**Background**

Machine shops and finishing lines want to hand over the loading of wet, dusty workpieces. On open robots, coolant and grit get at the motors and cables. We need an enclosed, floor-mounted six-axis industrial robot arm for our catalogue. It will be sold to system integrators, who add their own grippers and pedestals.

**Goals**

- Carry 20 kg, with its centre up to 100 mm in front of the tool face and 100 mm off the tool's axis.
- Reach 1,590 mm from the swivel axis to the wrist centre.
- Speeds of at least 170°/s on the three main axes, 350°/s on forearm roll and wrist bend, and 500°/s on the tool.
- Travel of at least 300° in swivel and in roll, ±100° in wrist bend and ±300° at the tool.
- Return to a taught point within ±0.1 mm.
- Bring one 6 mm air line and a 24 V signal cable to the forearm, with nothing hanging outside the arm.
- Let the grease of the three main joints be changed from outside.

**Constraints**

- 300 arms a year, with parts costing at most 16,000 US dollars an arm.
- Mass of 320 kg at most.
- IP54, at 0 to 40 °C.
- Three-phase 400 V, 5 kW. The drive cabinet stands apart.
- Existing pedestals have four M16 anchors on a 335 mm square and two 12 mm dowels, 260 mm apart, 180 mm in front of the swivel axis.
- Tool face to ISO 9409-1-63-4-M6.
- Buffered hard stops beyond the programmed travel of the three main axes (ISO 10218-1).
- We are a machining and assembly shop. Tooling must pay for itself within 600 arms, and two fitters with one hoist build each arm.

---

**What the stretched arm asks of its joints**

I start with the reach. With the shoulder 250 mm in front of the swivel axis, a 560 mm lower arm, and a forearm line that runs 220 mm above the elbow and 750 mm out to the wrist, the wrist centre gets to 250 + 560 + √(750² + 220²) = 1,592 mm. The tool face is 170 mm further on.

For the loads I estimate 32 kg for the lower arm, 40 kg for the elbow housing with its motors, 19 kg for the forearm and 10 kg for the wrist. About the elbow the last three and the payload add up to roughly 42 kg m along the forearm and 18 kg m above it. At the worst tilt that is 46 kg m, or 450 N m. About the shoulder it is 32 × 0.28 + 89 × 0.56 + 46 = 105 kg m, or 1,030 N m. About the wrist bend the payload sits at √(270² + 100²) = 288 mm, so 20 × 9.81 × 0.288 = 57 N m, and the wrist's own weight brings it to 63 N m. The roll axis sees the same. The tool axis needs 20 N m.

These numbers pick the drives.

- **Shoulder:** a 3 kW servo of 9.55 N m through 145.61 to 1 at 85 % gives 1,180 N m. A 1.5 kW motor there would give only 590.
- **Elbow:** the 1.5 kW motor through 121 to 1 gives 490 N m.
- **Swivel:** it has no weight to lift, but it turns about 180 kg m² at full stretch. The same 3 kW motor, limited to 2,450 N m, brings that to 197°/s in about a quarter of a second, before the rotor's own share.

The three main joints get cycloidal reducers, whose built-in bearings carry the links. The swivel's pair sees about 1,330 N m of tilt at rest from the arm, against 4,900 rated. For a hard shoulder stop during a full-speed swivel I estimate some 5,100 N m, against 9,800 momentary. That is still to be tested.

**Getting the cables past the joints**

The harness decides the layout. Loops outside the arm are ruled out. A hollow shoulder reducer would pass the cables, but it would push the motor off the axis and add a gear pair with its own housing. I put each motor in line with its reducer instead and make the lower arm single-sided, with the motors on one side and the cables on the other. A rigid duct leaves the turret and enters the arm on the shoulder axis. A second one leaves on the elbow axis and enters the elbow housing, so the leads only twist. Each duct ends in a hardened 100 mm track under a lip seal.

The price is an arm that stands about 220 mm off the load's plane and takes 89 × 9.81 × 0.22 = 190 N m of twist. As a closed box 115 mm deep and about 180 mm wide at its waist, it takes that at 190,000 / (2 × 173 × 108 × 7) = 0.7 MPa of shear. The shoulder's peak of 3,060 N m bends it at only about 15 MPa, so the 7 mm wall is set by casting and stiffness.

The swivel and roll joints are hollow, with their motors beside the axis. Acetal bushes with 44 and 22 mm bores line their steel sleeves. Seven clips hold the harness on both sides of each of the first four joints. I estimate a twist of up to 255° a metre, of 360 allowed.

**A slim wrist**

Three small motors in the elbow housing, with nested shafts through the forearm, would fill the hole that the harness needs. So only the roll motor of the three sits there. Directly on its 50 to 1 strain-wave unit, a 400 W motor gives 1.27 × 50 × 0.7 = 44 N m, which is too little for 63. A 33 to 56 tooth spur pair raises it to 75.

The other two 400 W motors lie across the forearm, each with a toothed belt under a side cover. The bend unit has a ratio of 80 and gives 75 N m. With 50 it would give 47. The tool axis runs through a cross shaft and mitre gears to a unit of ratio 50, for 44 N m and 620°/s. A ratio of 80 would hold it to 450°/s. Since the cross shaft lies on the bend axis, bending the wrist also turns the tool, and the controller must correct for it.

**Steel reducers on aluminium links**

Every kilogram at the elbow costs the shoulder 5.5 N m, so the housings from the lower arm outward are cast in A356. The base and turret add nothing to that moment and are ductile iron.

Aluminium is too soft for highly stressed screws. An M12 head at 55 kN would press on its seat with nearly 500 MPa. I put a ring of 450 HB plate under the output screws of axes 2 to 5. At the shoulder, twelve M12 then hold 12 × 55,000 × 0.066 × 0.15 = 6,500 N m by friction, over twice the peak. On axes 2, 3 and 5 two dowels keep the output's zero. They stand in radial slots, because a round seat and two round dowel holes would fight each other.

**Castings, covers and building**

At 300 a year, and with tooling to be repaid over 600 arms, I choose sand castings. A die for each of these large cored shapes would be hard to repay. Each reducer seat of axes 2 and 3 is bored in one set-up with its motor's pilot. Hub rings and carriers are turned, most lids are laser-cut, and one pattern serves both forearm covers. The parts cost also leads me to one 3 kW motor type for two axes, one 400 W type for three, and one size of wrist reducer.

Covers sit on 2 mm nitrile gaskets squeezed to 1.6 mm. O-rings close motors 1 to 4 and the three cycloidal cases. Hoses and ports bring the grease points of the main joints outside.

The swivel stop is a 25 mm soft steel pin in a polyurethane sleeve. It meets the turret's lug at about 172° and is replaced after a crash. Polyurethane buffers stop the shoulder at 91° back and 143° forward, and a roller stops the elbow at about 169° up and 87° down, past its travel of 166° and 81°.

The fitters lower the turret with its reducer onto the base and add the shoulder drive and lower arm. The elbow housing is built aside and bolted on, then the forearm, then the wrist between its cheeks. Ducts, harness and covers come last. A two-pin gauge sets each axis's zero; on the tool axis one of its pins enters the tool's own pin hole.

**Against the brief**

- **Payload:** met at rest on every axis but the elbow, with 1,030 of 1,180 N m at the shoulder, 63 of 75 at roll and bend, and 20 of 44 at the tool. The elbow's 450 of 490 is too close to call on estimated masses. They have to be worked out piece by piece, and the elbow given a higher ratio if they grow.
- **Reach:** met, 1,592 mm.
- **Speed:** met by the gearing, at 197, 190, 210, 410, 410 and 620°/s.
- **Travel:** met, with 340° swivel, 360° roll, ±125° bend and ±360° tool.
- **±0.1 mm:** to be tested. There are no encoders on the outputs.
- **Air and signal lines:** met, inside all the way to an outlet on the forearm.
- **Regreasing from outside:** met for all three main joints.
- **Parts cost and tooling payback:** not costed. Sand castings, shared motors and the shared cover pattern serve them, but both stay open until the parts and patterns are priced.
- **Mass:** met. I specify 255 kg, but my link-by-link estimate comes to 285, of 320 allowed, so the first arm must be weighed and the specified figure corrected.
- **IP54 and 0 to 40 °C:** to be tested. The turret has a port for a leak test.
- **5 kW:** to be measured. The motors' ratings add up to 8.7 kW, but they don't all peak together. Even so, lifting the stretched arm at full speed would take (1,030 × 3.32 + 450 × 3.67) / 0.85 = 6,000 W at the shoulder and elbow alone, so the cabinet must cap the drives' total power.
- **Pedestal and tool face:** met, with four 18 mm holes on a 335 mm square, two 12 mm dowel holes 260 mm apart and 180 mm in front of the swivel axis, and four M6 threads on a 63 mm circle.
- **Hard stops:** in place on all three axes; their strength is to be tested.
- **Two fitters, one hoist:** to be tested. The turret has lifting threads.

Some weak spots remain. Axes 1, 4 and 6 hold their zero by friction alone, and so do all the reducers' cases. Where there are dowels, their play lets the zero move by up to 0.07° at the shoulder and 0.16° at the bend if the output screws slip. Before release, the grip of all these screws has to be worked out against the hard-stop loads, and close-fitting dowels used where it falls short. The forearm's right cheek and a clip boss in the lower duct are hard to feed in the mould, so both are to be X-rayed on the first castings.

design.py (build123d, millimetres) builds the pieces and their assembly, and ends with product, the parts list, where each made piece names the folder of its shop programs. Its other words: bodies: what moves as one, the first standing still; joins: how the copies of a body hold; joints: a tree, each at 0 in the pose drawn; couples: gears, screws, belts and cables; cables: drawn only; order: each copy with the way it comes from, and how far; show: about six seconds of the product at work; stands: false if it is held, hung or bolted down; mounted: what a wall, door or bench holds; yearly: how many are made in a year; spec: the ratings, loads, sizes and flows of such a product; drives: what moves each axis; tools: tool points with their payload. Part 1 of 5:

FILE: design.py
"""Enclosed six-axis industrial robot arm: 20 kg payload, 1,590 mm reach."""
import math
from collections import namedtuple
from functools import cache

from build123d import *


# ---- Axes. The arm's pieces share the product's y; x and z start at their own axis.
SHOULDER = (250, 605)  # axis 2: forward of axis 1, above the floor
ARM_LENGTH = 560  # axis 2 to axis 3
ROLL_RISE = 220  # axis 3 to axis 4
WRIST_X = 750  # axis 3 to axis 5, along the forearm
FLANGE_X = 170  # axis 5 to the tool face
ARM_LEAN, FOREARM_PITCH = 26, 20
SHOULDER_RANGE, ELBOW_RANGE = (-90, 140), (-166, 81)  # forward from upright, down from square to the arm

STOCK = 2.5  # machining stock on castings
IRON_WALL, LIGHT_WALL, COVER_WALL = 7, 7, 4.5
PRINT = 30  # length of core prints
LEAD = 0.8  # lead-in chamfer of seats
SLIP, CASE_SLIP, WIDE_SLIP = 0.04, 0.05, 0.1  # play of a spigot, of reducers 2 and 3 (H7 on h7), and of other spigots over 110 across
GRIP, SNUG, TIGHT = 0.02, 0.01, 0.08  # interference of a bearing in aluminium (N7), on ground steel (k5), and of the swivel sleeve
FLOAT = 0.02  # play of the bearing ring that slides into place
GASKET, SEATED = 2, 1.6  # rubber sheet under the covers, free and squeezed
CORD, GROOVE = 2, (3, 1.5)  # O-rings of the grease rooms, and their grooves
PLUG, COLLAR_PLUG = (8, 8, 1), (12, 12, 1.5)  # DIN 906 taper plugs and collared plugs: thread, length, pitch
PITCH = {3: 0.5, 4: 0.7, 5: 0.8, 6: 1, 8: 1.25, 10: 1.5, 12: 1.75, 20: 2.5}
CLEAR = {3: 3.4, 4: 4.5, 5: 5.5, 6: 6.6, 8: 9, 10: 11, 12: 13.5}
HEAD = {3: (5.5, 2.5), 4: (7, 3), 5: (8.5, 4), 6: (10, 5), 8: (13, 6), 10: (16, 8), 12: (18, 10)}  # ISO 4762: head, key
GAUGE = (5, 6)  # each axis has a reamed hole in both of its links; a gauge with two pins enters them at the axis's zero
GREASE_POINT, HOSE_FITTING = (10, 10, 1), (6, 6)  # threads at the outer and the inner end of a grease hose

Bolts = namedtuple("Bolts", "count pcd m start", defaults=[0])
Motor = namedtuple("Motor", "frame plate pilot bolts shaft out key stator brake encoder plug")
BIG_MOTOR = Motor(130, 12, 110, Bolts(4, 145, 8, 45), 22, 42, 6, 135, 48, 32, 24)  # axes 1 and 2
MID_MOTOR = Motor(110, 12, 95, Bolts(4, 130, 8, 45), 19, 42, 6, 120, 45, 30, 20)  # axis 3
SMALL_MOTOR = Motor(60, 7, 50, Bolts(4, 70, 5, 45), 14, 30, 5, 72, 31, 22, 14)  # axes 4 to 6
PILOT_HEIGHT, SHAFT_SHOULDER, PILOT_LAND = 3, 7, 12  # from a motor's flange
Cycloid = namedtuple("Cycloid", "flange bolts body carrier output front thick length bore ratio")
SWIVEL_UNIT = Cycloid(280, Bolts(8, 256, 12, 22.5), 226, 196, Bolts(12, 160, 12), 50, 26, 86, 96, 36.75)
SHOULDER_UNIT = Cycloid(238, Bolts(16, 218, 10, 11.25), 182, 160, Bolts(12, 132, 12, 15), 45, 25, 80, 42, 145.61)
ELBOW_UNIT = Cycloid(186, Bolts(16, 170, 8, 11.25), 145, 120, Bolts(12, 96, 10, 15), 18, 19, 66, 36, 121)
Wave = namedtuple("Wave", "flange thick bolts body depth rise length bore shaft face output end input ratio")
ROLL_UNIT = Wave(147, 11, Bolts(12, 132, 5), 115, 32.5, 25, 65.5, 36, 44, 97, Bolts(12, 72, 5), 54, Bolts(6, 45, 4), 50)
WRIST_UNIT = Wave(115, 9, Bolts(12, 102, 4), 90, 27.5, 21, 55.5, 29, 35, 76, Bolts(12, 57, 4), 42, Bolts(6, 35.5, 3), 50)
BEND_UNIT = WRIST_UNIT._replace(output=WRIST_UNIT.output._replace(start=15), ratio=80)  # axis 5 has the unit of axis 6 with a higher ratio
# The screws of an output bear on a hard ring (outside, bore, thickness), so that they take their full preload, and dowels keep the axis's zero
CLAMP_RINGS = {SHOULDER_UNIT: (156, 110, 4), ELBOW_UNIT: (116, 76, 4), ROLL_UNIT: (82, 56, 3), BEND_UNIT: (66, 48, 2)}
Dowels = namedtuple("Dowels", "d length apart sunk")
OUTPUT_DOWELS = {SHOULDER_UNIT: Dowels(10, 30, SHOULDER_UNIT.output.pcd, 16), ELBOW_UNIT: Dowels(8, 24, 74, 13), BEND_UNIT: Dowels(4, 12, BEND_UNIT.output.pcd, 6.5)}
SLOT_ROOM, OUTPUT_SLOT_PLAY = 1, 0.08  # of a dowel along its slot, and of an output's dowels across theirs
MOTOR_RINGS = {BIG_MOTOR: 115, MID_MOTOR: 100, SMALL_MOTOR: 54}  # bores of the O-rings under the flanges
CASE_RINGS, DECK_RING = {SWIVEL_UNIT: 232, SHOULDER_UNIT: 190, ELBOW_UNIT: 152}, 110
DRAW_BOLT = (8, 110, 17)  # pulls the input gears of axes 2 and 3 onto their motor shafts: thread, length, engagement

# ---- Base
FOOT, FOOT_THICK, FOOT_CORNER, RELIEF_WIDTH, RELIEF_DEPTH = 406, 25, 14, 194, 7
ANCHOR_SQUARE, ANCHOR_HOLE = 335, 18  # M16 anchors
DOWELS, DOWEL_HOLE = [(180, -130), (180, 130)], 12
DRUM_R, DRUM_TOP, DRUM_BAND, DRUM_BLEND = 201, 300, 266, 12
DECK, DECK_UNDER, DECK_PAD, DECK_RIBS = 200, 182, 210, 6  # seat of reducer 1
DECK_PLUGS = Bolts(6, 310, 8)  # close the holes of the machining fixture
DECK_DRAIN = (0, DECK + 2.5)  # lets out what comes in under the turret's skirt
FLOOR, FLOOR_SEAT, FLOOR_BOLTS = (372, 4), 14, Bolts(24, 356, 5, 7.5)  # closes the drum from below
BOX_REAR, BOX_HALF, BOX_TOP, BOX_RIM, BOX_BLEND = -302, 139, 250, 12, 12
BOX_MIDDLE = (FOOT_THICK + BOX_TOP) / 2
BOX_OPENING = (232, 176)
SIDE_PLATE, SIDE_PLATE_AT, SIDE_FACE = (116, 162, 8), (-224, 140), 141
SIDE_SCREWS = (94, 140)
BOSS_X, BOSS_Z, BOSS_END, BOSS_R, BOSS_BLEND = 103, 214, 215, 18, 8  # transport bosses
EARTH_POINT = (-205, 236)  # for the site's earth lead
# Stop of axis 1: the turret's lug meets a sleeved pin, which bends in a crash and is then drawn by its thread and replaced
STOP_RADIUS, STOP_PAD, STOP_BOSS = 229, 262, (56, 52)
STOP_PIN, STOP_SLEEVE, STOP_HEAD = (25, 40), (40, 42), (34, 4)  # diameter and length: in the base, of the polyurethane, of the head
SWIVEL_DRAIN, SWIVEL_DRAIN_Z, SWIVEL_GAUGE_Z = (0, 47), 125, (285, 314)  # spent grease leaves under reducer 1
PANEL, PANEL_SCREWS, PANEL_SPANS = (272, 218, 4), (252, 198), (5, 4)  # connector plate; a screw every 50 mm keeps its gasket pressed all round
SOCKET_AT, SOCKET_FLANGE, SOCKET_CUTOUT, SOCKET_SCREWS = [(-92, 122), (-22, 122)], (43, 140, 4), (35, 112), (32, 130)
AIR_INLET, AIR_THREAD = (90, 206), (14, 1)
BOARD, BOARD_AT, BOARD_HOLES, STANDOFF = (84, 110, 1.6), (66, 122), (74, 100), 10
CELL_AT, CELL_PEGS, CELL_PEG = (0, -36), [(-23.24, 6), (23.24, -6)], 2.64  # holder for one AA cell
SLEEVE_D, SLEEVE_BORE, SLEEVE_TOP, SLEEVE_COLLAR = 60, 52, 338, (78, 3)  # the carrier traps the collar in the deck
SLEEVE_GUIDE = (64, 318)  # diameter and top of the part that centres the turret by the reducer's bore before the seal meets the sleeve
SEAL_LEADS = {22: (1.2, 3.5), 32: (1.5, 4), 60: (2, 4.5)}  # DIN 3760 cones that open a seal's lip, by shaft: on the radius, long
# A plastic bush lines each sleeve from end to end and is screwed on by its flange; its round mouths stand beyond the steel
Bush = namedtuple("Bush", "bore flange nose beyond")
SWIVEL_BUSH, SWIVEL_BUSH_BOLTS, ROLL_BUSH, BUSH_PLAY = Bush(44, (80, 4), (58, 6), 8), Bolts(3, 71, 4, 30), Bush(22, (49, 3), (32, 4), 8), 0.4

# ---- Turret
HUB_FACE = DECK + SWIVEL_UNIT.front + SWIVEL_UNIT.thick
DISC_BOTTOM, DISC_TOP, DISC_UNDER, HUB_R, GEAR_ROOM = 302, 337, 326, 142, 210
SWIVEL_MODULE, SWIVEL_TEETH, SWIVEL_FACE = 2, (26, 84), (300, 320)  # pinion, centre gear
SWIVEL_MOTOR_AT, SWIVEL_MOTOR_SEAT = (-SWIVEL_MODULE * sum(SWIVEL_TEETH) / 2, 0), 340
TOWER_X, TOWER_HALF, TOWER_TOP, TOWER_CORNER = (-200, 72), 112, 488, 40
COVER_AT, COVER_SIZE, COVER_HEIGHT = (-80, 0), (240, 224), 78
COVER_SCREWS, COVER_LEDGE, COVER_OPENING = (120, 204), 8, (225, 188)
LIFT_LUG, LIFT_LUG_AT = (90, 70, 32), [(-195, -77), (-195, 77)]  # the lugs are flush with the tower's sides
NECK_Y = (-70, 80)
NECK = [(50, 340, 10), (172, 340, 10), (375, 270, -200), (300, 484, 22), (205, 690, 40), (62, 470, 10)]
NOSE_END, NOSE_HALF, NOSE_Z, STOP_LUG = 252, 45, (312, 388), (44, 26, 29)  # carries the stop of axis 1
BUTTRESS = [(312, (130, -92), (64, 76)), (464, (152, -85), (40, 50))]  # carries both buffers of axis 2: height, centre, size
BUTTRESS_ROOM = [(342, (134, -86), (42, 64)), (440, (149, -80), (26, 50))]
BARREL_Y, BARREL_R, BARREL_BAND = (-87, 88), (147, 143), 15
SHOULDER_OUT = BARREL_Y[0] - SHOULDER_UNIT.thick - SHOULDER_UNIT.front
SHOULDER_MOTOR_SEAT = 30
TEST_PORT, SWIVEL_NIPPLE, NIPPLE_BOSS = (180, 380), (72, -114), (26, 12)  # for the leak test of the dry rooms; grease inlet of axis 1
GALLERY_FROM, GALLERY_Z, GALLERY_D = (56, -81), (297, 322), 6  # from the gear room up to that nipple
TURRET_PLUGS, SHOULDER_OUTLET = [(10, -66), (10, 66)], -73  # close the holes of the machining fixture; for spent grease
SHOULDER_BUFFER, BUFFER_RADIUS, BUFFER_Y, BUFFER_STUD = (50, 45), 176, -110, (10, 12)
BUFFER_BOSS, BUFFER_LEAN = 68, 18  # length of the boss behind each buffer, which leans in toward the buttress
SHOULDER_OVERRUN = (-1, 3)  # degrees from the ends of the range to the buffers
Cap = namedtuple("Cap", "mouth end length round bolts ledge")
SHOULDER_CAP = Cap(141, 134, 210, 32, Bolts(5, 262, 6, 36), 12)
ELBOW_CAP = Cap(106, 101, 135, 34, Bolts(5, 194, 5, 36), 8)
REAR_CAP = Cap(110, 98, 66, 30, Bolts(4, 200, 5, 45), 8)
REAR_LUG = (40, 118, 40)  # wide, high, long

# ---- Ducts. Outlines are circles (x, z, radius; negative is hollow) joined by tangents, from the joint's axis.
DUCT_FACE, DUCT_BACK, DUCT_ROUND, DUCT_LAND = -388, -318, 12, 10
LOWER_WALL, UPPER_WALL = 6, 5
DUCT_NECK, DUCT_SHOULDER, JOURNAL, JOURNAL_END, DUCT_BORE = 136, -300, 90, -280, 76
TRACK_D, TRACK_LEAD = 100, (3.5, 9)  # hardened ring on each journal, for the lip seal
LEG_DOWELS, TUBE_DOWELS = Dowels(8, 20, 160, 10), Dowels(6, 16, 98, 8)  # centre the journals on axes 2 and 3
LOWER_DUCT = [(0, 0, 74), (-240, 45, -168), (-205, -152, 22), (-200, -216, 22), (-235, 85, 321)]
LOWER_LID, LID_THICK = [(0, 0, 62), (-240, 45, -181), (-92, -140, 47), (-235, 85, 309)], 4
LOWER_LID_SCREWS = [(-27, 46), (52, -10), (-8, -111), (-96, -178), (-126, -122), (-69, -37)]
LEG = [(22, -100, 16), (-92, -100, 16), (-92, -296, 16), (-78, -336, 16), (22, -368, 16)]  # seen from above
LEG_Z, LEG_FACE, LEG_X = (361, 467), -TOWER_HALF - 2, -35
LEG_AT = (LEG_X, sum(LEG_Z) / 2)
LEG_FLANGE, LEG_SCREWS, LEG_PORT = (190, 100, 12), (170, 70), (110, 76)
HATCH, HATCH_AT, HATCH_SCREWS = (128, 160, 4), (LEG_X, -218), (110, 130)
TAG, TAG_AT, TAG_TURN, TAG_SCREWS = (84, 28, 5), (-186, -185), 120, 56  # covers the pad for an optional outlet
UPPER_DUCT = [(2, 0, 70), (303, -2, -222), (138, 219, 52), (130, 45, 167)]
UPPER_FACE, UPPER_LID, UPPER_LID_ROUND = -382, 8, 6
UPPER_LID_SCREWS = [(-56, 8), (-18, 92), (34, 167), (107, 246), (170, 196), (126, 156), (82, 88), (52, -30)]
TUBE_AT, TUBE_SIZE, TUBE_CORNER, TUBE_FACE = (135, ROLL_RISE), (94, 86), 28, -122
TUBE_FLANGE, TUBE_SCREWS, TUBE_PORT = (112, 112, 12), (92, 92), 72

# ---- Lower arm
ARM_FACE, ARM_BACK, ARM_ROUND, RING_SEAT = -280, -165, 14, -282
ARM = [(0, 0, 148), (96, 5, 70), (395, 290, -300), (144, 465, -60), (0, ARM_LENGTH, 108), (-586, 320, -500), (-251, 170, -150)]
ARM_DRAFT, ARM_NOSE_BACK = 2, (55, -10, 96)
ARM_STEP, ARM_STEP_R, ARM_STEP_FROM = -178, 112, 475  # the back steps down round the elbow's shroud
PAD, PAD_AT = (118, 38, 12), (185, 412)
Ring = namedtuple("Ring", "rim spigot bolts")
SHOULDER_RING, ELBOW_RING = Ring(262, 224, Bolts(10, 242, 5, 18)), Ring(196, 158, Bolts(10, 176, 5, 18))
RING_THICK, RING_COLLAR = 6, (146, 16)
ARM_SEATS, HUB_OPENINGS = (-186, -196), {SHOULDER_UNIT: 90, ELBOW_UNIT: 52}  # under the clamp rings, and inside them
HUB_WEB, HUB_EYE = 8, 20  # web inside the bolt circle, and the way to the grease nipple
HUB_WALLS = [(17, 175), (14, 110)]  # the back wall thickens toward each hub: there, and from this radius
# Dogs on the arm's back meet the buffers: at the shoulder both ends of one curved lug, at the elbow two blocks with a web between them
SHOULDER_DOG, SHOULDER_DOG_RADII, SHOULDER_DOG_END = (57, 115), (153, 204, 189), -84  # angles of its ends from +x, the second; inside, outside at root and tip
DOG_WALL = 10  # the dogs are cored from inside the arm
ELBOW_DOGS, ELBOW_DOG, ELBOW_DOG_END = [((61, 419), 15), ((-112, 448), 135)], (42, 40), -131  # place and the way the face looks, the second
ELBOW_DOG_ROOT = -215  # the second dog overhangs the arm's flank from here
ELBOW_DOG_WEB = ((141, 153), 259, 30)  # radii, middle, half angle
ARM_GAUGES, ARM_GAUGE_Y, ARM_GREASE_Y = (165, 150), -190, -222  # angles from +x, at the shoulder and at the elbow
SHOULDER_SHROUD, ELBOW_SHROUD = (292, -163), (214, -176)  # diameter, edge
SHROUD_WALL, SHROUD_FOOT, SHROUD_BOLTS = 7, 8, (Bolts(4, 258, 5, 45), Bolts(4, 200, 4, 45))

# ---- Elbow housing
ELBOW_Y, ELBOW_R = (-133, 92), 106
ELBOW_OUT = ELBOW_Y[0] - ELBOW_UNIT.thick - ELBOW_UNIT.front
ELBOW_MOTOR_SEAT, ELBOW_OUTLET = 5, -124
ROLL_BODY = [(-55, 110, 12), (15, 117, 4), (100, 120, 0), (200, 119, 0), (282, 113, 0)]  # x, radius, drop below axis 4
ROLL_REAR, ROLL_FRONT, REAR_AT = ROLL_BODY[0][0], ROLL_BODY[-1][0], (0, ROLL_RISE - ROLL_BODY[0][2])
ELBOW_NECK = [(-45, -78, 86, 74), (5, -94, 132, 79), (47, -82, 162, 82), (85, -60, 196, 85), (125, -48, 248, 90), (160, -44, 268, 97), (195, -42, 270, 101)]  # z, x from, x to, half width
ELBOW_PANEL, ELBOW_VENT = [(-6, 30), (3, 36), (7, 40), (6, 38), (-6, 30)], ((212, 0), 102)  # hollow in the neck's front: depth, half width
ELBOW_BLENDS = (30, 16)  # from the neck into the barrels of axes 3 and 4
TOP_PAD, TOP_PADS_X, TOP_PAD_Z, TOP_PAD_HOLES = (50, 84), (122, 197), ROLL_RISE + 127, 56
BUFFER_AT, BUFFER_SEAT, BUFFER, ROLLER_STUD = (132, 103), -128, (62, 35), (20, 30)
INDEX_LUG = (22, 22, 122)  # zero mark of axis 4: long, high, from the axis
CARRIER_REAR, CARRIER_FRONT, CARRIER_D, CARRIER_SPIGOT = 228, 290, 214, 190
CARRIER_BOLTS, ROLL_PLATE, ROLL_PLATE_BOLTS = Bolts(10, 203, 5), (186, 8), Bolts(6, 174, 5)
ROLL_ROOM, ROLL_PLATE_SPIGOT = (162, 30), 2  # the gears' room also centres the motor plate
ROLL_MODULE, ROLL_TEETH, ROLL_FACE = 1.25, (33, 56), (238, 250.5)  # pinion, which passes the motor's pilot hole, and wheel
ROLL_MOTOR_AT = (0, -ROLL_MODULE * sum(ROLL_TEETH) / 2)
ROLL_SLEEVE, ROLL_SLEEVE_FLANGE, ROLL_SLEEVE_BOLTS = (32, 27, 326), (49, 3), Bolts(6, 40, 3, 90)  # outside, bore, end; every second screw holds the bush
ROLL_INLET, ROLL_OUTLET, ROLL_GREASE_X, ROLL_GREASE_ANGLES = (0, 45), (56, -20), 165, (30, -12)  # hoses lead from the motor plate to the housing's left side

# ---- Forearm
COLLAR = [(113, 283), (112, 300), (104, 322), (83, 366)]  # radius, x
COLLAR_SKIRT, COLLAR_RECESS = (216, 297), (160, 312)  # diameter, x
FOREARM_HALF, FOREARM_SIDE, FORK_ROOT, FORK_HALF, CHEEK = 86, 92, 592, 77, 85
ROLL_OUT, FOREARM_WEB = CARRIER_FRONT + ROLL_UNIT.rise, 14
BELT_BAY, MOTOR_BAY, MOTOR_FLOOR = (334, 70), (346, 586, 144), 71
FORK_BORE, FORK_LID, FORK_OPENING, FORK_LID_BOLTS = 116, (118, 3), 88, Bolts(4, 103, 4, 45)
SIDE_COVER_REAR, SIDE_COVER_STEP, SIDE_COVER_HEIGHTS, SIDE_COVER_CROWNS = 318, 637, (21, 20), (700, 380)  # behind the step, and before it
SIDE_COVER_BOSSES = [(577, -52), (577, 52), (646, 52)]  # for a dress pack
SIDE_COVER_SCREWS = [(x, z) for x in (340, 448, 566, 672, 758) for z in (-78, 78)] + [(WRIST_X + 78, 0)]
SIDE_COVER_SEAT, SIDE_COVER_POCKET = 99, (10, 24)  # the screws lie in pockets that are open to the edge
OUTLET_X, OUTLET_SEAT, OUTLET_SCREWS = 500, FOREARM_HALF + 2, (36, 46)
CHEEK_MIDDLE = (FORK_HALF + FOREARM_SIDE) / 2
DRESS_PAD, DRESS_PAD_X, DRESS_SPAN = (44, 12, 7), 639, 22  # on the left cheek, for a dress pack's clamp
DRESS_SEAT, DRESS_SCREWS = FOREARM_HALF + DRESS_PAD[2], [(DRESS_PAD_X + s * DRESS_SPAN / 2, CHEEK_MIDDLE) for s in (-1, 1)]
CHEEK_PIP, CHEEK_PIP_X = (10, 2.5), 714  # diameter, height
BELT_PITCH, BELT_WIDTH, BELT_Y = 5, 9, 97  # HTD 5M
Belt = namedtuple("Belt", "teeth small large centres")
BEND_BELT, TWIST_BELT = Belt(115, 30, 32, 210), Belt(150, 30, 30, 300)
MOTOR_PLATE, MOTOR_PLATE_SHIFT, MOTOR_PLATE_SLOTS, MOTOR_WINDOW = (100, 104, 5), -9, (70, 86), (86, 68)
MOTOR_PLATE_BOSS = (15, 8)  # inside the wall, for the plates' threads
PLUG_WINDOWS = [((92, 68), (412, 0)), ((64, 68), (536, 0))]  # for the hand that plugs in the opposite motor: right, left

# ---- Wrist
WRIST_R, WRIST_HALF, WRIST_FACE, WRIST_POCKET = 70, 75, 105, 122
BEND_SEAT, BEND_FLANGE, BEND_BOLTS = -52, (138, 4), Bolts(10, 128, 4)
BEND_OUT, BEND_WEB = BEND_SEAT + BEND_UNIT.rise, 8
TRUNNION_SEAT, TRUNNION_SPIGOT, TRUNNION_FLANGE, TRUNNION_BOLTS = 40, 68, (98, 6), Bolts(6, 84, 5, 30)
FORK_BEARING, CROSS_BEARING, TWIST_BEARING = (60, 78, 10), (15, 32, 9), (17, 35, 10)
FORK_SEAL_AT, FORK_BEARING_AT, CROSS_BEARINGS_AT, TWIST_BEARING_AT = 52, 62, (33, 64), 36
FORK_BOLTS, MITRE_PORTS = Bolts(6, 128, 4), [(-8, 0), (13, 0)]  # of the bearing carrier; grease in and out
RETAINER, RETAINER_BOLTS, RETAINER_NIP = (100, 73, 2), Bolts(6, 90, 4, 30), 0.1  # clamps the fork bearing's outer ring, which stands proud by the nip
KEEPER, KEEPER_BOLTS, KEEPER_BOSS = (55, 27, 4), Bolts(3, 47, 3), 40  # holds the cross shaft's bearings in, and carries its seal
KEEPER_SPIGOT, KEEPER_FLOAT = 4, 0.05  # into the trunnion's bore, and the bearings' end float
CROSS_SEAL, CROSS_SEAL_AT, TWIST_HUB = (22, 35, 7), 79, 87  # DIN 3760, on the spacer between the bearing and the pulley's hub
MITRE_MODULE, MITRE_TEETH, MITRE_BACK, MITRE_BORE, MITRE_SHIM = 1.5, 20, 30, 10, (10, 15, 0.5)
Key = namedtuple("Key", "width length sunk at")
MITRE_KEY, PULLEY_KEY = Key(3, 12, 1.8, 22), Key(5, 10, 3, 93.5)  # DIN 6885 A
WRIST_GAUGES = (-84.5, -66, 97)  # on the underside: y in the cheek and in the wrist, x beside axis 6, whose other hole is the tool's pin hole
NOSE_RING, NOSE_RING_BOLTS = (148, 50), Bolts(4, 132, 4, 45)
TOOL_D, TOOL_RECESS, TOOL_BOLTS, TOOL_PIN = 80, (40, 6), Bolts(4, 63, 6), 6  # ISO 9409-1-63-4-M6
DUCT_SEAL, SLEEVE_SEAL, ROLL_SEAL, FORK_SEAL, TOOL_SEAL = (100, 120, 12), (60, 80, 8), (32, 52, 7), (60, 80, 8), (80, 100, 10)  # DIN 3760
ROLL_SEAL_AT = ROLL_OUT + 2
CLIP_BAND, CLIP_WIDTH, CLIP_FOOT = 3, 15, 11  # P-clips: band with its rubber, and from the bore to the screw
Clip = namedtuple("Clip", "d side level at turn")  # a little smaller than its bundle; its seat, where the bundle runs, and the way from the screw to the bundle
CLIP_D = 22  # for the 12 or 13 leads that go up the arm
TRUNK_CLIP, TURRET_CLIP, LOWER_CLIP = Clip(28, "-Z", 129, (-120, 0), -90), Clip(19, "-Y", 37, (12, 412), 0), Clip(CLIP_D, "+Z", 400, (-14, -185), 0)
ARM_CLIPS = [Clip(CLIP_D, "-Y", -204, (0, 100), 0), Clip(CLIP_D, "-Y", -213, (0, ARM_LENGTH - 68), 0)]
UPPER_CLIP, FOREARM_CLIP = Clip(CLIP_D, "-X", TUBE_AT[0] + 18, (-78, ROLL_RISE - 4), -90), Clip(16, "-Y", -4, (395, 40), -90)
Earth = namedtuple("Earth", "side level at turn")  # each housing that 400 V leads pass has an earth screw of its own
EARTHS = {"base": Earth("-Z", DECK_UNDER, (-34, -34), 135), "turret": Earth("+Z", DISC_TOP, (-78, 80), 0), "lower arm": Earth("-Y", ARM_SEATS[0], (0, -42), 90),
          "elbow": Earth("+Y", ELBOW_MOTOR_SEAT, (64, 0), -90), "forearm": Earth("-Y", -MOTOR_FLOOR, (385, -54), 90)}


# ---- Ways to draw. A side is the way a face looks; (u, v) are the two other coordinates in the order x, y, z.
SIDES = {"+X": (1, 0, 0), "-X": (-1, 0, 0), "+Y": (0, 1, 0), "-Y": (0, -1, 0), "+Z": (0, 0, 1), "-Z": (0, 0, -1)}
UP = (Align.CENTER, Align.CENTER, Align.MIN)
CUT = Mode.SUBTRACT
Recess = namedtuple("Recess", "name side floor at size corner height open island lead")
Holes = namedtuple("Holes", "name side level spots d depth tap head sink ream", defaults=[0, 0, 0, False])
Gallery = namedtuple("Gallery", "name start end d tap ream", defaults=[0, False])


def sign(side):
    return 1 if side[0] == "+" else -1


def point(side, level, uv=(0, 0)):
    return Vector({"X": (level, *uv), "Y": (uv[0], level, uv[1]), "Z": (*uv, level)}[side[-1]])


def across(axis, level, uv=(0, 0)):
    plane = {"X": Plane.YZ, "Y": Plane.XZ, "Z": Plane.XY}[axis[-1]]
    return Plane(point(axis, level, uv), plane.x_dir, plane.z_dir)


def seat(side, level, uv=(0, 0), turn=0):
    """The place of a part that stands on a face, with its z along the side."""
    return Plane(point(side, level, uv), across(side, 0).x_dir, SIDES[side]).location * Rot(0, 0, turn)


def polar(radius, angle, at=(0, 0)):
    return at[0] + radius * math.cos(math.radians(angle)), at[1] + radius * math.sin(math.radians(angle))


def circle_of(bolts, at=(0, 0)):
    return [polar(bolts.pcd / 2, bolts.start + 360 * k / bolts.count, at) for k in range(bolts.count)]


def corners_of(size, at=(0, 0)):
    return [(at[0] + i * size[0] / 2, at[1] + j * size[1] / 2) for i, j in ((1, 1), (-1, 1), (-1, -1), (1, -1))]


def along_edges(size, spans, at=(0, 0)):
    """Evenly spaced spots round a rectangle, with so many spans along its width and its height."""
    corners = corners_of(size, at)
    return [(a[0] + (b[0] - a[0]) * k / n, a[1] + (b[1] - a[1]) * k / n) for a, b, n in zip(corners, corners[1:] + corners[:1], 2 * spans) for k in range(n)]


def moved(spots, by):
    return [(s[0] + by[0], s[1] + by[1], *s[2:]) for s in spots]


def grown(size, by):
    return size[0] + 2 * by, size[1] + 2 * by


def outline(circles, inset=0):
    """A face whose edge runs anticlockwise round the circles, on their common tangents."""
    rings = [(Vector(x, y), r - inset) for x, y, r in circles]
    normals = []
    for (a, p), (b, q) in zip(rings, rings[1:] + rings[:1]):
        way, lean = (b - a).normalized(), (p - q) / (b - a).length
        normals.append(way * lean + Vector(way.Y, -way.X) * math.sqrt(1 - lean**2))
    edges = []
    for k, (c, r) in enumerate(rings):
        come, go, (onward, s) = normals[k - 1], normals[k], rings[(k + 1) % len(rings)]
        edges += [Edge.make_tangent_arc(c + come * r, Vector(-come.Y, come.X), c + go * r), Edge.make_line(c + go * r, onward + go * s)]
    return Face(Wire(edges))


def oblong(size, corner=0, turn=0):
    """A circle of that diameter, or a rectangle with round corners."""
    with BuildSketch() as shape:
        if not isinstance(size, tuple):
            Circle(size / 2)
        elif 2 * corner >= min(size[:2]):
            SlotOverall(max(size[:2]), min(size[:2]), rotation=turn + 90 * (size[0] < size[1]))
        elif corner:
            RectangleRounded(size[0], size[1], corner, rotation=turn)
        else:
            Rectangle(size[0], size[1], rotation=turn)
    return shape.face()


def sector(radii, middle, half):
    """A piece of a ring, half as many degrees to each side of its middle."""
    inner, outer = ([Vector(polar(r, middle + s * half)) for s in (-1, 0, 1)] for r in radii)
    return Face(Wire([Edge.make_line(inner[0], outer[0]), Edge.make_three_point_arc(*outer), Edge.make_line(outer[2], inner[2]), Edge.make_three_point_arc(*inner[::-1])]))


def prism(axis, start, end, face, at=(0, 0), mode=Mode.ADD):
    return extrude(across(axis, start, at) * face, abs(end - start), point(axis, 1 if end > start else -1), mode=mode)


def tapered(axis, *sections, mode=Mode.ADD, ruled=True):
    """A loft through (level, face) or (level, face, centre)."""
    return loft([across(axis, level, *at) * face for level, face, *at in sections], ruled=ruled, mode=mode)


def turned(profile, axis="Z", at=(0, 0), mode=Mode.ADD):
    """A revolve of (radius, level) corners; a third number rounds the corner."""
    with BuildSketch() as half:
        Polygon(*[p[:2] for p in profile], align=None)
        for r, level, radius in [p for p in profile if len(p) > 2]:
            fillet(half.vertices().sort_by_distance((r, level))[0], radius)
    way, radial = point(axis, 1), across(axis, 0).x_dir
    return revolve(Plane(point(axis, 0, at), radial, radial.cross(way)) * half.face(), Axis(point(axis, 0, at), way), mode=mode)


def rim(part, axis, level):
    """The edges that lie at that level."""
    k = "XYZ".index(axis)
    return part.edges().filter_by(lambda e: all(abs(tuple(e @ t)[k] - level) < 1e-3 for t in (0, 0.37, 0.7)))


def faced(name, side, level, size, at=(0, 0), corner=12, height=6, open=0, island=0):
    """A face that is cut down to its level; open is the diameter that is empty already, island the one that stays."""
    return Recess(name, side, level, at, size, corner, height, open, island, 0)


def bored(name, side, mouth, d, depth, at=(0, 0), open=0, lead=LEAD):
    return Recess(name, side, mouth - sign(side) * depth, at, d, 0, depth, open, 0, lead)


def grooved(name, side, level, bore, at=(0, 0)):
    """The groove for an O-ring of that bore."""
    return faced(name, side, level - sign(side) * GROOVE[1], bore + CORD + GROOVE[0], at, height=GROOVE[1], island=bore + CORD - GROOVE[0])


def tapped(name, side, level, spots, m, depth, pitch=0):
    pitch = pitch or PITCH[m]
    return Holes(name, side, level, spots, round(m - pitch + 0.01, 1), depth + 2 * pitch, (m, depth, pitch))


def ported(name, side, level, spots, depth):
    """Holes for taper plugs, drilled to that depth."""
    return tapped(name, side, level, spots, PLUG[0], depth - 2 if depth < 20 else PLUG[1] + 5, PLUG[2])._replace(depth=depth)


def earthed(body):
    return tapped("earth thread", *EARTHS[body][:2], [EARTHS[body].at], 5, 9)


def drilled(name, side, level, spots, m, depth, sink=0):
    """Clearance holes for screws of size m; sink is the depth of a counterbore."""
    return Holes(name, side, level, spots, CLEAR[m], depth, 0, math.ceil(HEAD[m][0] + 1) if sink else 0, sink)


def slanted(name, place, m, depth, pitch=0):
    """A thread that goes down from a seat at any angle."""
    cut = tapped(name, "+Z", 0, [], m, depth, pitch)
    return Gallery(name, place.position, (place * Pos(0, 0, -cut.depth)).position, cut.d, cut.tap)


def gauged(side, level, *spots):
    return Holes("gauge holes", side, level, spots, *GAUGE, ream=True)


def radial_gauge(y, at, radius, angle):
    """A gauge hole in a barrel round a y axis."""
    return Gallery("gauge hole", *[point("Y", y, polar(r, angle, at)) for r in (radius + 1, radius - GAUGE[1])], GAUGE[0], ream=True)


def grease_port(place):
    return slanted("grease point", place, GREASE_POINT[0], GREASE_POINT[1] + 2, GREASE_POINT[2])


def dowel_spots(dowels, at):
    return [(at[0] + s * dowels.apart / 2, at[1]) for s in (-1, 1)]


def dowelled(side, level, dowels, at, depth):
    return Holes("dowel holes", side, level, dowel_spots(dowels, at), dowels.d, depth, ream=True)


def dowel_slot(side, level, dowels, spot, depth, play):
    """A slot that points at the other dowel, so that their distance needn't match."""
    size = (dowels.d + SLOT_ROOM, dowels.d + play)
    return faced("dowel slot", side, level - sign(side) * depth, size, spot, corner=size[1] / 2, height=depth)


def duct_dowelled(level, dowels, at, depth, way):
    """A duct's flange takes the dowel toward its journal in a reamed hole, and the other in a slot; way is 1 if the journal lies toward +x, else -1."""
    far, near = dowel_spots(dowels, at)[::way]
    return [dowelled("+Y", level, dowels, at, depth)._replace(spots=[near]), dowel_slot("+Y", level, dowels, far, depth, SLIP)]


def output_dowelled(unit, side, level, at=(0, 0)):
    """The radial slots in a link for the dowels that stand out of its reducer: the seat centres the link, and the dowels only clock it."""
    dowels = OUTPUT_DOWELS[unit]
    return [dowel_slot(side, level, dowels, spot, dowels.length - dowels.sunk + 1, OUTPUT_SLOT_PLAY) for spot in dowel_spots(dowels, at)]


def clip_eye(d):
    """The middle of a clip's bore, from its screw."""
    return Vector(d / 2 + CLIP_FOOT, 0, d / 2 + CLIP_BAND)


def clip_seat(clip):
    """Where the clip's screw stands."""
    return seat(clip.side, clip.level, clip.at, clip.turn) * Pos(-clip_eye(clip.d).X, 0, 0)


def clip_screw(clip):
    return tuple(round(v, 3) for axis, v in zip("XYZ", clip_seat(clip).position) if axis != clip.side[1])


def clip_boss(clip, root):
    turned([(0, clip.level), (9, clip.level), (11, root), (0, root)], clip.side, clip_screw(clip), CUT)


def clip_thread(clip):
    return tapped("clip screw", clip.side, clip.level, [clip_screw(clip)], 5, 8)


def machine(cuts):
    """Cuts the faces, seats and holes of a list from the part that is being built."""
    for cut in cuts:
        if isinstance(cut, Gallery):
            way, end = cut.end - cut.start, Plane(cut.end, z_dir=cut.end - cut.start)
            extrude(end * oblong(cut.d), -way.length, mode=CUT)
            with Locations(end):  # the drill's point
                Cone(cut.d / 2, 0, 0.3 * cut.d, align=UP, mode=CUT)
            if cut.tap:
                extrude(Plane(cut.start - way.normalized(), z_dir=way) * oblong(cut.tap[0]), cut.tap[1] + 1, mode=CUT)
            continue
        out = sign(cut.side)
        if isinstance(cut, Recess):
            face, mouth = oblong(cut.size, cut.corner), cut.floor + out * cut.height
            prism(cut.side, cut.floor, mouth, face - oblong(cut.island) if cut.island else face, cut.at, CUT)
            if cut.lead:
                r = cut.size / 2
                turned([(r - 1, mouth), (r + cut.lead, mouth), (r - 1, mouth - out * (1 + cut.lead))], cut.side, cut.at, CUT)
            continue
        with Locations([seat(cut.side, cut.level, spot) for spot in cut.spots]):
            if cut.tap:
                CounterBoreHole(cut.d / 2, cut.tap[0] / 2, cut.tap[1], cut.depth)
            elif cut.head:
                CounterBoreHole(cut.d / 2, cut.head / 2, cut.sink, cut.depth)
            else:
                Cylinder(cut.d / 2, cut.depth, align=(Align.CENTER, Align.CENTER, Align.MAX), mode=CUT)


def finished(outside, room, cuts):
    """A casting: its outside less its core, then machined."""
    with BuildPart() as casting:
        add(outside)
        add(room, mode=CUT)
        machine(cuts)
    return casting.part


# ---- Base
def base_foot():
    """The square plate, with its blend into the drum."""
    with BuildPart() as foot:
        turned([(0, 10), (DRUM_R + 30, 10), (DRUM_R + 30, FOOT_THICK), (DRUM_R, FOOT_THICK, DRUM_BLEND), (DRUM_R, FOOT_THICK + 2 * DRUM_BLEND), (0, FOOT_THICK + 2 * DRUM_BLEND)])
        prism("Z", 0, DRUM_TOP, oblong((FOOT, FOOT), FOOT_CORNER), mode=Mode.INTERSECT)
        prism("Z", -STOCK, FOOT_THICK, oblong((FOOT, FOOT), FOOT_CORNER))
    return foot.part


@cache
def base_outside():
    with BuildPart() as base:
        turned([(0, 0), (DRUM_R, 0), (DRUM_R, DRUM_BAND - 2), (DRUM_R + 1, DRUM_BAND), (DRUM_R + 1, DRUM_TOP + STOCK), (0, DRUM_TOP + STOCK)])
        prism("X", BOX_REAR - STOCK, -100, oblong((2 * BOX_HALF, BOX_TOP - FOOT_THICK + 2), 8), (0, BOX_MIDDLE - 1))
        fillet(base.edges(Select.NEW), BOX_BLEND)
        add(base_foot())
        for axis in "XY":  # reliefs between the corner pads
            prism(axis, -FOOT, FOOT, oblong((RELIEF_WIDTH, 30), 6), (0, RELIEF_DEPTH - 15), CUT)
        prism("Y", -SIDE_FACE - STOCK, SIDE_FACE + STOCK, oblong(SIDE_PLATE, 10), SIDE_PLATE_AT)
        prism("Z", STOP_PAD - STOP_BOSS[1], STOP_PAD + STOCK, oblong(STOP_BOSS[0] + 2), (-STOP_RADIUS, 0))
        for x in (-BOSS_X, BOSS_X):
            for s in (-1, 1):
                turned([(0, s * 140), (BOSS_R + 14, s * 140), (BOSS_R, s * (BOSS_END + STOCK)), (0, s * (BOSS_END + STOCK))], "Y", (x, BOSS_Z))
                fillet(base.edges(Select.NEW), BOSS_BLEND)
    return base.part


@cache
def base_room():
    inner, deck, ledge = DRUM_R - IRON_WALL, DECK - 1, FLOOR_BOLTS.pcd / 2 - 7
    with BuildPart() as room:
        prism("X", BOX_REAR + BOX_RIM, -120, oblong((2 * BOX_HALF - 2 * IRON_WALL - 2, BOX_TOP - FOOT_THICK - 2 * IRON_WALL), 6), (0, BOX_MIDDLE))
        prism("Z", 0, DRUM_TOP, oblong(2 * DRUM_R), mode=CUT)
        prism("X", -DRUM_R - 20, -140, oblong((170, 136), 25), (0, 112))  # cable way into the drum
        prism("X", BOX_REAR - PRINT, BOX_REAR + 20, oblong(BOX_OPENING, 12), (0, BOX_MIDDLE))
        for s in (-1, 1):
            prism("Y", s * (BOX_HALF - 15), s * (SIDE_FACE + PRINT), oblong(grown(SIDE_SCREWS, -10), 12), SIDE_PLATE_AT)
        turned([(0, -PRINT), (inner - 6, -PRINT), (inner - 6, FLOOR_SEAT - STOCK), (ledge, FLOOR_SEAT - STOCK), (ledge, FOOT_THICK), (inner, FOOT_THICK + 8), (inner, deck - 10, 8), (DECK_PAD / 2 + 12, deck - 10), (DECK_PAD / 2, DECK_UNDER - STOCK), (SLEEVE_D / 2 - STOCK, DECK_UNDER - STOCK),
                (SLEEVE_D / 2 - STOCK, DECK + 3 + STOCK), (DECK_PAD / 2, DECK + 3 + STOCK), (DECK_PAD / 2 + 8, deck), (inner, deck, 8), (inner, DRUM_TOP + PRINT), (0, DRUM_TOP + PRINT)])
        tapered("Z", (TRUNK_CLIP.level - STOCK, oblong(16), clip_screw(TRUNK_CLIP)), (deck - 5, oblong(20), clip_screw(TRUNK_CLIP)), mode=CUT)
        prism("Z", STOP_PAD - STOP_BOSS[1], STOP_PAD, oblong(STOP_BOSS[0]), (-STOP_RADIUS, 0), CUT)
        for k in range(DECK_RIBS):
            angle = 30 + 360 * k / DECK_RIBS
            tapered("Z", (deck - 55, oblong((24, IRON_WALL), 0, angle), polar(inner + 6, angle)), (deck - 9, oblong((110, IRON_WALL), 0, angle), polar(inner - 37, angle)), mode=CUT)
    return room.part


PANEL_SPOTS = along_edges(PANEL_SCREWS, PANEL_SPANS, (0, BOX_MIDDLE))
BASE_CUTS = [
    faced("corner pads", "-Z", 0, (FOOT + 20, FOOT + 20), open=340),
    faced("floor seat", "-Z", FLOOR_SEAT, FLOOR[0] + 3, open=FLOOR_BOLTS.pcd - 14),
    tapped("floor screws", "-Z", FLOOR_SEAT, circle_of(FLOOR_BOLTS), 5, 9),
    faced("clip boss", "-Z", TRUNK_CLIP.level, 24, clip_screw(TRUNK_CLIP), height=4),
    clip_thread(TRUNK_CLIP),
    faced("underside of the deck", "-Z", DECK_UNDER, DECK_PAD - 24, open=50),
    drilled("carrier bolts", "-Z", DECK_UNDER, circle_of(SWIVEL_UNIT.output), 12, DECK - DECK_UNDER),
    earthed("base"),
    tapped("bush screws", "-Z", DECK_UNDER, circle_of(SWIVEL_BUSH_BOLTS), 4, 9.5),
    tapped("grease drain", "-Z", DECK_UNDER, [SWIVEL_DRAIN], HOSE_FITTING[0], 9)._replace(depth=DECK - DECK_UNDER + 1),
    Holes("anchor holes", "-Z", 0, corners_of((ANCHOR_SQUARE, ANCHOR_SQUARE)), ANCHOR_HOLE, FOOT_THICK + 2),
    Holes("dowel holes", "-Z", 0, DOWELS, DOWEL_HOLE, FOOT_THICK + 2, ream=True),
    faced("rim", "+Z", DRUM_TOP, 2 * DRUM_R + 16, open=2 * DRUM_R - 24),
    faced("deck", "+Z", DECK + 3, DECK_PAD + 20, open=50),
    bored("seat of the carrier", "+Z", DECK + 3, SWIVEL_UNIT.carrier + WIDE_SLIP, 3, open=50),
    faced("room for the sleeve's collar", "+Z", DECK - SLEEVE_COLLAR[1], SLEEVE_COLLAR[0] + 1, height=SLEEVE_COLLAR[1], open=SLEEVE_D - 2 * STOCK),
    bored("seat of the sleeve", "+Z", DECK - SLEEVE_COLLAR[1], SLEEVE_D, DECK - DECK_UNDER - 2, open=SLEEVE_D - 2 * STOCK),
    grooved("groove under the carrier", "+Z", DECK, DECK_RING),
    faced("stop pad", "+Z", STOP_PAD, STOP_SLEEVE[0] + 6, (-STOP_RADIUS, 0)),
    bored("seat of the stop pin", "+Z", STOP_PAD, STOP_PIN[0], STOP_PIN[1], (-STOP_RADIUS, 0)),
    faced("rear face", "-X", BOX_REAR, (2 * BOX_HALF + 20, BOX_TOP - FOOT_THICK + 20), (0, BOX_MIDDLE)),
    tapped("connector plate screws", "-X", BOX_REAR, PANEL_SPOTS, 5, 9),
]
for side in ("-Y", "+Y"):
    BASE_CUTS += [
        faced("side pad", side, sign(side) * SIDE_FACE, grown(SIDE_PLATE, 3), SIDE_PLATE_AT),
        tapped("side plate screws", side, sign(side) * SIDE_FACE, corners_of(SIDE_SCREWS, SIDE_PLATE_AT), 5, 12),
        *[faced("transport boss", side, sign(side) * BOSS_END, 2 * BOSS_R + 8, (x, BOSS_Z)) for x in (-BOSS_X, BOSS_X)],
        tapped("transport threads", side, sign(side) * BOSS_END, [(-BOSS_X, BOSS_Z), (BOSS_X, BOSS_Z)], 12, 22),
    ]
BASE_CUTS += [
    faced("bare face for the site's earth", "-Y", 1 - BOX_HALF, 18, EARTH_POINT, height=2),
    tapped("earth point", "-Y", 1 - BOX_HALF, [EARTH_POINT], 8, 12),
    drilled("drain", "+Y", DRUM_R, [DECK_DRAIN], 6, IRON_WALL + 9),
    gauged("+Y", DRUM_R + 1, (0, SWIVEL_GAUGE_Z[0]))._replace(depth=IRON_WALL + 3),
]

AT_SWIVEL_DRAIN = seat("+Y", DRUM_R, (0, SWIVEL_DRAIN_Z))
BASE_PORTS = [ported("fixture holes", "+Z", DECK - 1, circle_of(DECK_PLUGS), 14), grease_port(AT_SWIVEL_DRAIN)]


def make_base():
    return finished(base_outside(), base_room(), BASE_CUTS + BASE_PORTS)


# ---- Turret
GALLERY = Gallery("grease gallery", point("Z", GALLERY_Z[0], GALLERY_FROM), point("Z", GALLERY_Z[1], SWIVEL_NIPPLE), GALLERY_D)

def buffer_seat(dog, turn, way):
    """Where a buffer of axis 2 stands, so that it meets that end of the dog when the arm has turned so far; way is 1 forward and -1 back."""
    angle = dog - turn
    tip, facing = point("Y", BUFFER_Y, polar(BUFFER_RADIUS, angle, SHOULDER)), point("Y", 0, polar(way, angle + 90))
    return Plane(tip - facing * SHOULDER_BUFFER[1], (0, 1, 0), facing).location


AT_BUFFERS = [buffer_seat(dog, end + past, way) for dog, end, past, way in zip(SHOULDER_DOG[::-1], SHOULDER_RANGE, SHOULDER_OVERRUN, (-1, 1))]


def tower_plan(inset=0):
    return Pos(sum(TOWER_X) / 2, 0) * oblong(grown((TOWER_X[1] - TOWER_X[0], 2 * TOWER_HALF), -inset), TOWER_CORNER - inset)


@cache
def turret_neck(inset=0):
    with BuildPart() as neck:
        prism("Y", NECK_Y[0] + inset, NECK_Y[1] - inset, outline(NECK, inset))
        fillet(rim(neck, "Y", NECK_Y[0] + inset) + rim(neck, "Y", NECK_Y[1] - inset), 9 - inset)
    return neck.part


def rounded_block(start, end, size, corner, at):
    """An upright block with round corners and round edges at its end."""
    with BuildPart() as block:
        prism("Z", start, end, oblong(size, corner), at)
        fillet(rim(block, "Z", end), corner - 1)
    return block.part


@cache
def turret_outside():
    (near, far), (wide, slim) = BARREL_Y, BARREL_R
    with BuildPart() as turret:
        turned([(0, HUB_FACE - STOCK), (HUB_R, HUB_FACE - STOCK), (HUB_R + 1, DISC_UNDER + 2, 6), (DRUM_R - IRON_WALL - 1, DISC_UNDER + 2, 5), (DRUM_R - IRON_WALL, DISC_BOTTOM - STOCK), (DRUM_R + 1, DISC_BOTTOM - STOCK), (DRUM_R, DISC_TOP, 8), (0, DISC_TOP)])
        prism("Z", HUB_FACE - STOCK, DISC_TOP - 2, oblong(82), SWIVEL_MOTOR_AT)  # round the pinion
        prism("Z", DISC_UNDER, TOWER_TOP + STOCK, tower_plan())
        for at in LIFT_LUG_AT:
            add(rounded_block(TOWER_TOP + STOCK, TOWER_TOP - LIFT_LUG[2], grown(LIFT_LUG, -0.5), 8, at))
        add(turret_neck())
        turned([(0, near - STOCK), (wide + 1, near - STOCK), (wide + 1, near + BARREL_BAND), (wide - 1, near + BARREL_BAND + 2), (slim, far + STOCK), (0, far + STOCK)], "Y", SHOULDER)
        add(rounded_block(*NOSE_Z, (NOSE_END - 170, 2 * NOSE_HALF), 10, ((NOSE_END + 170) / 2, 0)))
        prism("Z", NOSE_Z[0] - STOP_LUG[2], NOSE_Z[0] + 1, oblong(STOP_LUG, 4), (STOP_RADIUS, 0))
        turned([(0, DISC_TOP - 1), (NIPPLE_BOSS[0] / 2, DISC_TOP - 1), (NIPPLE_BOSS[0] / 2 - 1, DISC_TOP + NIPPLE_BOSS[1], 4), (0, DISC_TOP + NIPPLE_BOSS[1])], "Z", SWIVEL_NIPPLE)
        for at in AT_BUFFERS:
            loft([at * Pos(shift, 0, -depth) * oblong(SHOULDER_BUFFER[0]) for shift, depth in ((0, 0), (BUFFER_LEAN, BUFFER_BOSS))])
        tapered("Z", *[(z, oblong(size, 12), at) for z, at, size in BUTTRESS])
        prism("Y", LEG_FACE - STOCK, -TOWER_HALF + 12, oblong(LEG_FLANGE, 12), LEG_AT)
    return turret.part


def motor_mount(unit, motor, face, motor_seat, mouth, mouth_r, inner_r):
    """Half sections of the two rooms in a joint's barrel: the reducer's with the way to the motor, and the motor's."""
    floor, pilot, pad = face + unit.length - unit.front - unit.thick + 2, motor.pilot / 2 - STOCK, motor.bolts.pcd / 2 + 9
    bolted, tube = unit.bolts.pcd / 2 + unit.bolts.m, motor.pilot / 2 + 1.5
    gear = [(0, face - PRINT), (unit.body / 2 - STOCK, face - PRINT), (unit.body / 2 - STOCK, floor + 2, 3), (tube, floor + 22), (tube, motor_seat - PILOT_LAND), (pilot, motor_seat - PILOT_LAND + 3), (pilot, motor_seat + 10), (0, motor_seat + 10)]
    drive = [(0, motor_seat + STOCK), (pad, motor_seat + STOCK), (pad, motor_seat - 19), (tube + 7, motor_seat - 23, 3), (tube + 7, floor + 28), (unit.body / 2 + 2, max(floor + 9, face + 26)), (min(bolted, inner_r - 8), face + 24), (inner_r, face + 22, 3),
             (inner_r - 3, mouth - 24), (mouth_r, mouth - 12), (mouth_r, mouth + PRINT), (0, mouth + PRINT)]
    return gear, drive


def pilot_cuts(k, motor, motor_seat, at=(0, 0)):
    """The motor's pilot is cut from the reducer's side, in one set-up with the reducer's seat."""
    size = motor.pilot + SLIP
    return [bored(f"pilot of motor {k}", "-Y", motor_seat - PILOT_LAND, size, PILOT_LAND + STOCK + 1, at, open=size - 2 * STOCK, lead=0), bored(f"lead-in for motor {k}", "+Y", motor_seat, size, LEAD, at)]


@cache
def turret_room():
    gear, drive = motor_mount(SHOULDER_UNIT, BIG_MOTOR, BARREL_Y[0], SHOULDER_MOTOR_SEAT, BARREL_Y[1], 121, BARREL_R[0] - IRON_WALL - 1)
    with BuildPart() as room:
        add(turret_neck(IRON_WALL))
        prism("Y", NECK_Y[0] - 5, NECK_Y[1] + 5, oblong(2 * BARREL_R[1] - 26), SHOULDER, CUT)
        prism("Y", BARREL_Y[0], BARREL_Y[0] + 42, oblong(2 * BARREL_R[0] + 2), SHOULDER, CUT)
        prism("Y", BARREL_Y[1] - 30, BARREL_Y[1], oblong(2 * BARREL_R[0] + 2), SHOULDER, CUT)
        prism("Z", DISC_TOP, TOWER_TOP - 12, tower_plan(IRON_WALL))
        prism("Z", NOSE_Z[0] + 22, NOSE_Z[1] - 8, oblong((NOSE_END - 168, 2 * NOSE_HALF - 16), 6), ((NOSE_END + 152) / 2, 0))
        tapered("Z", *[(z, oblong(size, 6), at) for z, at, size in BUTTRESS_ROOM])
        prism("Z", DISC_UNDER - 10, DISC_TOP, oblong(2 * DRUM_R), mode=CUT)
        prism("Z", DISC_TOP - 1, SWIVEL_MOTOR_SEAT + STOCK, oblong((BIG_MOTOR.frame - 2, BIG_MOTOR.frame - 2), 12), SWIVEL_MOTOR_AT, CUT)
        x, z = clip_screw(TURRET_CLIP)
        prism("Z", DISC_TOP - 1, z + 10, oblong((20, 14), 3), (x, TURRET_CLIP.level + 7), CUT)
        prism("Y", -TOWER_HALF, -TOWER_HALF + 12, oblong(grown(LEG_FLANGE, -2), 12), LEG_AT, CUT)
        prism("Z", TOWER_TOP - 20, TOWER_TOP + PRINT, oblong(COVER_OPENING, 30), COVER_AT)
        prism("Y", LEG_FACE - PRINT, -TOWER_HALF + 20, oblong(LEG_PORT, 20), LEG_AT)
        turned(gear, "Y", SHOULDER)
        turned(drive, "Y", SHOULDER)
        turned([(0, HUB_FACE - PRINT), (GEAR_ROOM / 2, HUB_FACE - PRINT), (GEAR_ROOM / 2, DISC_UNDER - 1, 3), (SLEEVE_D / 2 + 3, DISC_UNDER - 1), (SLEEVE_D / 2 + 3, DISC_TOP + 10), (0, DISC_TOP + 10)])
        prism("Z", HUB_FACE + 8, SWIVEL_MOTOR_SEAT + 10, oblong(66), SWIVEL_MOTOR_AT)
    return room.part


PILOT_2 = pilot_cuts(2, BIG_MOTOR, SHOULDER_MOTOR_SEAT, SHOULDER)
TURRET_CUTS = [
    faced("hub", "-Z", HUB_FACE, 2 * HUB_R + 26, open=GEAR_ROOM),
    faced("skirt", "-Z", DISC_BOTTOM, 2 * DRUM_R + 7, island=2 * DRUM_R - 36),
    bored("seat of reducer 1", "-Z", HUB_FACE, SWIVEL_UNIT.body + WIDE_SLIP, 12, open=GEAR_ROOM),
    bored("seat of the sleeve seal", "-Z", DISC_UNDER - 1, SLEEVE_SEAL[1], SLEEVE_SEAL[2], open=SLEEVE_D + 6),
    grooved("groove for reducer 1", "-Z", HUB_FACE, CASE_RINGS[SWIVEL_UNIT]),
    tapped("case bolts of reducer 1", "-Z", HUB_FACE, circle_of(SWIVEL_UNIT.bolts), 12, 23),
    faced("cover seat", "+Z", TOWER_TOP, (312, 2 * TOWER_HALF + 24), (-112, 0)),
    faced("seat of motor 1", "+Z", SWIVEL_MOTOR_SEAT, (BIG_MOTOR.frame, BIG_MOTOR.frame), SWIVEL_MOTOR_AT, open=60),
    bored("pilot of motor 1", "+Z", SWIVEL_MOTOR_SEAT, BIG_MOTOR.pilot + SLIP, PILOT_HEIGHT + 1, SWIVEL_MOTOR_AT, open=60),
    grooved("groove for motor 1", "+Z", SWIVEL_MOTOR_SEAT, MOTOR_RINGS[BIG_MOTOR], SWIVEL_MOTOR_AT),
    tapped("screws of motor 1", "+Z", SWIVEL_MOTOR_SEAT, circle_of(BIG_MOTOR.bolts, SWIVEL_MOTOR_AT), 8, 18),
    tapped("cover screws", "+Z", TOWER_TOP, corners_of(COVER_SCREWS, COVER_AT), 5, 10),
    tapped("lifting threads", "+Z", TOWER_TOP, moved(LIFT_LUG_AT, (-26, 0)), 12, 22),
    faced("face for reducer 2", "-Y", BARREL_Y[0], 2 * BARREL_R[0] + 6, SHOULDER, height=4, open=SHOULDER_UNIT.body - 2 * STOCK),
    bored("seat of reducer 2", "-Y", BARREL_Y[0], SHOULDER_UNIT.body + CASE_SLIP, 11, SHOULDER, open=SHOULDER_UNIT.body - 2 * STOCK),
    grooved("groove for reducer 2", "-Y", BARREL_Y[0], CASE_RINGS[SHOULDER_UNIT], SHOULDER),
    PILOT_2[0],
    faced("duct pad", "-Y", LEG_FACE, grown(LEG_FLANGE, 3), LEG_AT),
    tapped("case bolts of reducer 2", "-Y", BARREL_Y[0], circle_of(SHOULDER_UNIT.bolts, SHOULDER), 10, 17.5),
    tapped("shroud screws", "-Y", BARREL_Y[0], circle_of(SHROUD_BOLTS[0], SHOULDER), 5, 10),
    tapped("duct screws", "-Y", LEG_FACE, corners_of(LEG_SCREWS, LEG_AT), 8, 17),
    dowelled("-Y", LEG_FACE, LEG_DOWELS, LEG_AT, LEG_DOWELS.sunk + 0.5),
    faced("cap seat", "+Y", BARREL_Y[1], 2 * BARREL_R[1] + 6, SHOULDER, open=240),
    faced("seat of motor 2", "+Y", SHOULDER_MOTOR_SEAT, BIG_MOTOR.bolts.pcd + 30, SHOULDER, open=BIG_MOTOR.pilot - 2 * STOCK),
    PILOT_2[1],
    grooved("groove for motor 2", "+Y", SHOULDER_MOTOR_SEAT, MOTOR_RINGS[BIG_MOTOR], SHOULDER),
    tapped("screws of motor 2", "+Y", SHOULDER_MOTOR_SEAT, circle_of(BIG_MOTOR.bolts, SHOULDER), 8, 19),
    tapped("cap screws", "+Y", BARREL_Y[1], circle_of(SHOULDER_CAP.bolts, SHOULDER), 6, 11),
]
TURRET_PORTS = [
    ported("fixture holes", "+Z", DISC_TOP, TURRET_PLUGS, 16),
    tapped("grease inlet of axis 1", "+Z", DISC_TOP + NIPPLE_BOSS[1], [SWIVEL_NIPPLE], 6, 8),
    GALLERY,
    Gallery("way down to the gallery", point("Z", DISC_TOP + NIPPLE_BOSS[1], SWIVEL_NIPPLE), GALLERY.end, 5),
    ported("grease outlet of axis 2", "-X", SHOULDER[0] - BARREL_R[0] - 1, [(SHOULDER_OUTLET, SHOULDER[1])], BARREL_R[0] - SHOULDER_UNIT.body / 2 + 12),
    tapped("test port", "-Y", NECK_Y[0], [TEST_PORT], *COLLAR_PLUG),
    earthed("turret"),
    clip_thread(TURRET_CLIP),
    *[slanted("buffer stud", at, BUFFER_STUD[0], BUFFER_STUD[1] + 3) for at in AT_BUFFERS],
    gauged("+Y", DRUM_R + 1, (0, SWIVEL_GAUGE_Z[1]))._replace(depth=IRON_WALL + 4),
    radial_gauge(BARREL_Y[0] + BARREL_BAND / 2, SHOULDER, BARREL_R[0] + 1, ARM_GAUGES[0]),
]


def make_turret():
    return finished(turret_outside(), turret_room(), TURRET_CUTS + TURRET_PORTS)


# ---- Motor caps: each stands on its mouth at z = 0, with its screws in lengthwise recesses
def flutes(spots, angles, width, start, end):
    """Round-bottomed channels that open outward and widen toward the end, for draft."""
    for spot, angle in zip(spots, angles):
        wider = width + 0.035 * abs(end - start) * (1 if end > start else -1)
        tapered("Z", (start, oblong((40 + width, width), width, angle), polar(20, angle, spot)), (end, oblong((40 + wider, wider), wider, angle), polar(20, angle, spot)), mode=CUT)


def cap_angles(cap):
    return [cap.bolts.start + 360 * k / cap.bolts.count for k in range(cap.bolts.count)]


@cache
def cap_outside(cap):
    with BuildPart() as shell:
        turned([(0, -STOCK), (cap.mouth, -STOCK), (cap.mouth, 0), (cap.end, cap.length, cap.round), (0, cap.length)])
        flutes(circle_of(cap.bolts), cap_angles(cap), HEAD[cap.bolts.m][0] + 3, cap.ledge, cap.length + 1)
        if cap == REAR_CAP:
            tapered("Z", (-STOCK, oblong((REAR_LUG[0], 60), 6), (0, REAR_LUG[1] - 28)), (REAR_LUG[2], oblong((REAR_LUG[0] - 4, 56), 5), (0, REAR_LUG[1] - 28)))
    return shell.part


@cache
def cap_room(cap):
    with BuildPart() as room:
        turned([(0, -PRINT), (cap.mouth - COVER_WALL, -PRINT), (cap.mouth - COVER_WALL, 0), (cap.end - COVER_WALL, cap.length - COVER_WALL, cap.round - COVER_WALL), (0, cap.length - COVER_WALL)])
        flutes(circle_of(cap.bolts), cap_angles(cap), HEAD[cap.bolts.m][0] + 3 + 2 * COVER_WALL, -STOCK, cap.length + 1)
    return room.part


def cap_cuts(cap):
    return [faced("mouth", "-Z", 0, 2 * cap.mouth + 24, open=2 * cap.mouth - 50), drilled("screw holes", "-Z", 0, circle_of(cap.bolts), cap.bolts.m, cap.ledge + 1)]


def make_shoulder_cap():
    return finished(cap_outside(SHOULDER_CAP), cap_room(SHOULDER_CAP), cap_cuts(SHOULDER_CAP))


def make_elbow_cap():
    return finished(cap_outside(ELBOW_CAP), cap_room(ELBOW_CAP), cap_cuts(ELBOW_CAP))


def make_rear_cap():
    return finished(cap_outside(REAR_CAP), cap_room(REAR_CAP), cap_cuts(REAR_CAP))


@cache
def swivel_cover_body(wall=0):
    """The cover's outside, or with a wall the room in it."""
    with BuildPart() as cover:
        mouth, top = oblong(grown(COVER_SIZE, -wall), TOWER_CORNER - wall), oblong(grown(COVER_SIZE, -wall - 4), TOWER_CORNER - wall - 4)
        tapered("Z", (0, mouth), (COVER_HEIGHT - wall, top))
        fillet(rim(cover, "Z", COVER_HEIGHT - wall), 30 - wall)
        prism("Z", 0, -PRINT if wall else -STOCK, mouth)
        flutes(corners_of(COVER_SCREWS), (90, 90, -90, -90), 12 + 2 * wall, -STOCK if wall else COVER_LEDGE, COVER_HEIGHT + 1)
    return cover.part


SWIVEL_COVER_CUTS = [faced("mouth", "-Z", 0, grown(COVER_SIZE, 12)), drilled("screw holes", "-Z", 0, corners_of(COVER_SCREWS), 5, COVER_LEDGE + 1)]


def make_swivel_cover():
    return finished(swivel_cover_body(), swivel_cover_body(COVER_WALL), SWIVEL_COVER_CUTS)
